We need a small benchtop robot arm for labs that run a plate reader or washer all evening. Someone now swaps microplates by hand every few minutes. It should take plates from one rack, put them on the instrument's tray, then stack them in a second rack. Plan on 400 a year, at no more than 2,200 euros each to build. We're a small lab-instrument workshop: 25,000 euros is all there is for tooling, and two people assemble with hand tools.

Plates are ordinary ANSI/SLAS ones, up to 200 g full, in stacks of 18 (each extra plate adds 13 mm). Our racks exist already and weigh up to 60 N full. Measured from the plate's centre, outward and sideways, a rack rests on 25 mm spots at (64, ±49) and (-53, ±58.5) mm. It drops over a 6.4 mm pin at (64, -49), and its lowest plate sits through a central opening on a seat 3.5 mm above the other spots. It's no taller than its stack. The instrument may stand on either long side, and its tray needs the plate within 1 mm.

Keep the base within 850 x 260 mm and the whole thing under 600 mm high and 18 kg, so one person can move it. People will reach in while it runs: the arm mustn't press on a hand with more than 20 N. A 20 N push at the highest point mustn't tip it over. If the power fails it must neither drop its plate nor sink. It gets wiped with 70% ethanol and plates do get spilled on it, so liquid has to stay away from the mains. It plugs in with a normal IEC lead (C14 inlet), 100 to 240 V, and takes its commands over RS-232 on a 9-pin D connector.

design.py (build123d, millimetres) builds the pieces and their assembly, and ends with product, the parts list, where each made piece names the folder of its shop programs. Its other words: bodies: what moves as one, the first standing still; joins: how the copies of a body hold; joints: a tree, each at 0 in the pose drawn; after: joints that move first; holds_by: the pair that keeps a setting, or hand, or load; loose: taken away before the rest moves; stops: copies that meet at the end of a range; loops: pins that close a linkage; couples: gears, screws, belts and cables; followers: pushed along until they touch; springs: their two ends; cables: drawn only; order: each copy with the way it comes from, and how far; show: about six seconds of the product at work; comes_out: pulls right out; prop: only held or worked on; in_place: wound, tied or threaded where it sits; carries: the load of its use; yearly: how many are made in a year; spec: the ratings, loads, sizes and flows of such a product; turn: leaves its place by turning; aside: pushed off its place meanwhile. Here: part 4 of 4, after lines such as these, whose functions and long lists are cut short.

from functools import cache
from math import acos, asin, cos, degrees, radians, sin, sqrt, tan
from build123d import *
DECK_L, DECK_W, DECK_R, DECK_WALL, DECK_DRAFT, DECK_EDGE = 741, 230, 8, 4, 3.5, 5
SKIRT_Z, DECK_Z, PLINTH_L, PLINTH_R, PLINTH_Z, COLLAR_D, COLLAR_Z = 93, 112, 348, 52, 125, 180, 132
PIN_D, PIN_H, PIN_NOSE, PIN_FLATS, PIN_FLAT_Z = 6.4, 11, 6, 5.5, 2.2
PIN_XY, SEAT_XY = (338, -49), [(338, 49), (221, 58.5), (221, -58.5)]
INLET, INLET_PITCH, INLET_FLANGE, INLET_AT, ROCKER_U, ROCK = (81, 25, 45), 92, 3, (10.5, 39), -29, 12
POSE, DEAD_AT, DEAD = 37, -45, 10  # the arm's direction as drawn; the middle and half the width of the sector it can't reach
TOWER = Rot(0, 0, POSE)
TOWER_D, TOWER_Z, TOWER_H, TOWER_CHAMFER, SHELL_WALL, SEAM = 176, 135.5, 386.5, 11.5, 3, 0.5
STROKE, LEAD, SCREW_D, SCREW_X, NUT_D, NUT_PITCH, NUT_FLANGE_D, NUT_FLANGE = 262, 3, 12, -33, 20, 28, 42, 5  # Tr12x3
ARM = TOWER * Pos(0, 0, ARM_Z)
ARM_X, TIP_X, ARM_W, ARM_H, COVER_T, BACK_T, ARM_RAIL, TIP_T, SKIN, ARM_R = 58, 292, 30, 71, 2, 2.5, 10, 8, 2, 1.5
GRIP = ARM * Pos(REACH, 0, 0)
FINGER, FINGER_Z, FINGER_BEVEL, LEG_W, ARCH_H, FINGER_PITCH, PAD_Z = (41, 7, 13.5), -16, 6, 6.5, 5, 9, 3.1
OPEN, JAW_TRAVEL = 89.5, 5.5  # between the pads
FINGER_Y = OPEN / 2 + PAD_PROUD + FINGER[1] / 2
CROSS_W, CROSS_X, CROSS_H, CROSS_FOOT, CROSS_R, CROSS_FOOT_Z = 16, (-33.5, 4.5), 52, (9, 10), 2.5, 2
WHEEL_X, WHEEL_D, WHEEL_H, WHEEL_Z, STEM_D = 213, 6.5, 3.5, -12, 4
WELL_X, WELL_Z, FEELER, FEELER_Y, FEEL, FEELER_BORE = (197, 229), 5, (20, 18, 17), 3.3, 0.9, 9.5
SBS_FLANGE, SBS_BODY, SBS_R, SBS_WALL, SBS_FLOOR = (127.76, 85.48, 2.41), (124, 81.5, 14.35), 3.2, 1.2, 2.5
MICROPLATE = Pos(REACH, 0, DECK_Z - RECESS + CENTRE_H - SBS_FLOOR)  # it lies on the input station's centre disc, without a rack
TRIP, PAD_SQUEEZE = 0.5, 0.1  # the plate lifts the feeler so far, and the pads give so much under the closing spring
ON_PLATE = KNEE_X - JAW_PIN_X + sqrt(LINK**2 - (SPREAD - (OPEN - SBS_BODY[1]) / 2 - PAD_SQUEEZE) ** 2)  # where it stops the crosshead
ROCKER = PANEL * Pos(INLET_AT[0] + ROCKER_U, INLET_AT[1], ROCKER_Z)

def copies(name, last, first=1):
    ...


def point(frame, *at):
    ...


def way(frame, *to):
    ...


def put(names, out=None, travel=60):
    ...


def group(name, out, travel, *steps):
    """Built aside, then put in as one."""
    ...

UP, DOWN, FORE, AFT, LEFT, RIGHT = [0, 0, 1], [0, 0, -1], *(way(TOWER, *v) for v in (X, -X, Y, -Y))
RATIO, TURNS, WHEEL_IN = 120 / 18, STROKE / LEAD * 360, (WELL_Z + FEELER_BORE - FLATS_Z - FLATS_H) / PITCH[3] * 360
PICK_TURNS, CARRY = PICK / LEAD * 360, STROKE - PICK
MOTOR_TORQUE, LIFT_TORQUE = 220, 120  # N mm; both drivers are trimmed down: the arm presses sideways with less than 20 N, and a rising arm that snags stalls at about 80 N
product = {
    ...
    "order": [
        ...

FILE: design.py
        *group("lift drive", UP, 100, put("Top plate-1"), put("Top bumper-1", DOWN), put(copies("Spacer", 4), UP),
               *group("lift motor", UP, 60, put(["Stepper-2", "Stepper shaft-2"]), put("Coupling-1", DOWN), put("Coupling screw-2", FORE)), put(copies("Spacer screw", 4), DOWN, 70)),
        put(copies("Top screw", 2), LEFT), put("Coupling screw-1", FORE),
        *group("arm", FORE, 80, put("Arm-1"),
               *group("feeler", RIGHT, 40, put("Feeler-1"), put(["Ball plunger-1", "Plunger ball-1"], AFT)), put("Thumb wheel-1", DOWN),
               {"group": "crosshead", "steps": [put("Crosshead-1"), put("Ball bushing-1", FORE), put("Closing spring-1", FORE)]},
               {"put": ["@crosshead"], "path": [[0, 0, ARM_RAIL - CROSS_FOOT_Z + 0.2], way(TOWER, 0, -40, 0)]},
               put("Guide rod-1", FORE, 70), put("Rod screw-1", RIGHT), put(copies("Knee pin", 2), DOWN), put(["Plate switch-1", "Switch button-1"], RIGHT), put(copies("Switch screw", 2), RIGHT),
               *group("actuator", RIGHT, 40, put("Actuator bracket-1"), put(["Grip actuator-1", "Push rod-1"], AFT), put(copies("Actuator screw", 4), FORE)),
               put(copies("Bracket screw", 2), DOWN), put("Gripper body-1", DOWN), put(copies("Link", 2), DOWN),
               *(step for k, (inward, outward) in enumerate(((RIGHT, LEFT), (LEFT, RIGHT)), 1) for step in group(
                   f"jaw {k}", DOWN, 30, put(f"Jaw slide-{k}"), put(f"Jaw pin-{k}", UP), put(f"Finger-{k}", DOWN), put(copies("Finger screw", 2 * k, 2 * k - 1), UP),
                   put(copies("Pad screw", 2 * k, 2 * k - 1), outward), put(copies("Pad", 2 * k, 2 * k - 1), inward))),
               put("Sole plate-1", DOWN), put(copies("Palm screw", 4) + copies("Sole screw", 4), DOWN), put("Arm cover-1", RIGHT), put(copies("Cover screw", 6, 3), RIGHT)),
        put(copies("Root screw", 2), LEFT), put(copies("Cover screw", 2), RIGHT),
        *group("tower cover", UP, 400, put("Rear shell-1"), put(copies("Shell boss", 2), FORE, 100), put(copies("Shell insert", 2), FORE), put("Seam strap-1", FORE), put("Front shell-1", FORE, 120)),
        put(copies("Boss screw", 2), FORE), put(copies("Shell screw", 4), FORE),  # the rear two through the slot
        put("Microplate-1", UP)],
    "show": [
        {"move": {"lift motor": 0.4 * TURNS}, "seconds": 0.8}, {"move": {"swing motor": -POSE * RATIO}, "seconds": 0.6}, {"move": {"lift motor": PICK_TURNS}, "seconds": 0.8},
        {"move": {"grip": ON_PLATE}, "seconds": 0.3}, {"move": {"lift motor": TURNS, "plate.slide": CARRY}, "seconds": 1.3},
        {"move": {"swing motor": (180 - POSE) * RATIO, "plate.turn": 180}, "seconds": 1.4},
        {"move": {"lift motor": PICK_TURNS, "plate.slide": 0}, "seconds": 1.3}, {"move": {"grip": 0}, "seconds": 0.3}],
    "carries": [{"on": copies("Pad", 4), "newtons": 2}, {"on": copies("Seat disc", 6) + copies("Pin disc", 2), "newtons": 60}],
    "spec": {
        "size": [DECK_L, None, TOWER_Z + TOWER_H], "volts": 230, "watts": 50, "range_c": [15, 40], "meets": ["ethanol"], "wetted": [], "mates": [["Microplate-1", "SBS plate"]],
        "work": [{"drive": "lift motor", "by": "motor", "out": "lift", "travel": STROKE, "newtons": 2, "rated": LIFT_TORQUE},
                 {"drive": "swing motor", "by": "motor", "out": "swing", "travel": 340, "newtons": 400, "rated": MOTOR_TORQUE},
                 {"drive": "grip", "by": "motor", "out": "left jaw", "travel": JAW_TRAVEL, "newtons": 2, "rated": 45}],  # the actuator opens the jaws against the spring, which alone grips
        "acts": [
            {"act": "key press", "joint": "power", "from": 0, "to": -2 * ROCK, "grip": "Rocker-1", "at": point(ROCKER * Rot(ROCK, 0, 0), 0, 6, 4.8), "hold": "Lower housing-1",
             "by": ["Rocker spring-1", ["Rocker plunger-1", "Contact blade-1"]], "curve": [[0, 0], [-1, 4], [-9, 3.3], [-ROCK, 0.8], [-15, -1.4], [-23, -2], [-2 * ROCK, 3]], "source": "worked"},
            {"act": "set a rack over its pin", "mate": "plate rack", "grip": "Locating pin-1", "at": [*PIN_XY, DECK_Z + PIN_H], "hold": "Lower housing-1",
             "by": ["the rack's weight"], "curve": [[0, 15], [PIN_H, 15]], "source": "worked"},
            {"act": "pull the gripped plate out of the jaws", "joint": "plate.slide", "from": CARRY, "to": CARRY - 8, "grip": "Microplate-1", "at": point(MICROPLATE, SBS_BODY[0] / 2, 0, SBS_BODY[2] / 2), "hold": "Arm-1",
             "by": ["Closing spring-1", *([c, "Microplate-1"] for c in copies("Pad", 4))],
             "curve": [[CARRY - out, force] for out, force in ((0, 0), (0.1, 4.2), (0.5, 3.4), (3.4, 3.4), (3.9, -0.5), (8, -0.5))], "source": "worked"},  # the plate grip, as a hand feels it
            {"act": "spread the jaws for a plate put in by hand", "joint": "left jaw", "from": JAW_TRAVEL, "to": 1.5, "grip": "Finger-1", "at": point(GRIP, 0, FINGER_Y, FINGER_Z + 7), "hold": "Arm-1",
             "by": ["Closing spring-1"], "curve": [[JAW_TRAVEL, 14], [4, 17], [1.5, 25]], "source": "worked"},
            {"act": "trip the plate switch", "joint": "feel", "from": 0, "to": FEEL, "grip": "Thumb wheel-1", "at": point(ARM, WHEEL_X, 0, WHEEL_Z), "hold": "Arm-1",
             "by": ["bought switch's snap spring"], "curve": [[0, 0.15], [TRIP, 0.35], [0.6, 0.25], [FEEL, 0.4]], "source": "worked"},
            {"act": "knob detent", "joint": "thumb wheel", "from": 0, "to": 90, "grip": "Thumb wheel-1", "at": point(ARM, WHEEL_X, 0, WHEEL_Z + WHEEL_H / 2), "hold": "Arm-1",
             "by": [["Plunger ball-1", "Thumb wheel-1"], "bought plunger's spring"], "curve": [[0, 1], [36, 5.5], [54, -2], [90, 1]], "source": "worked"}]}}
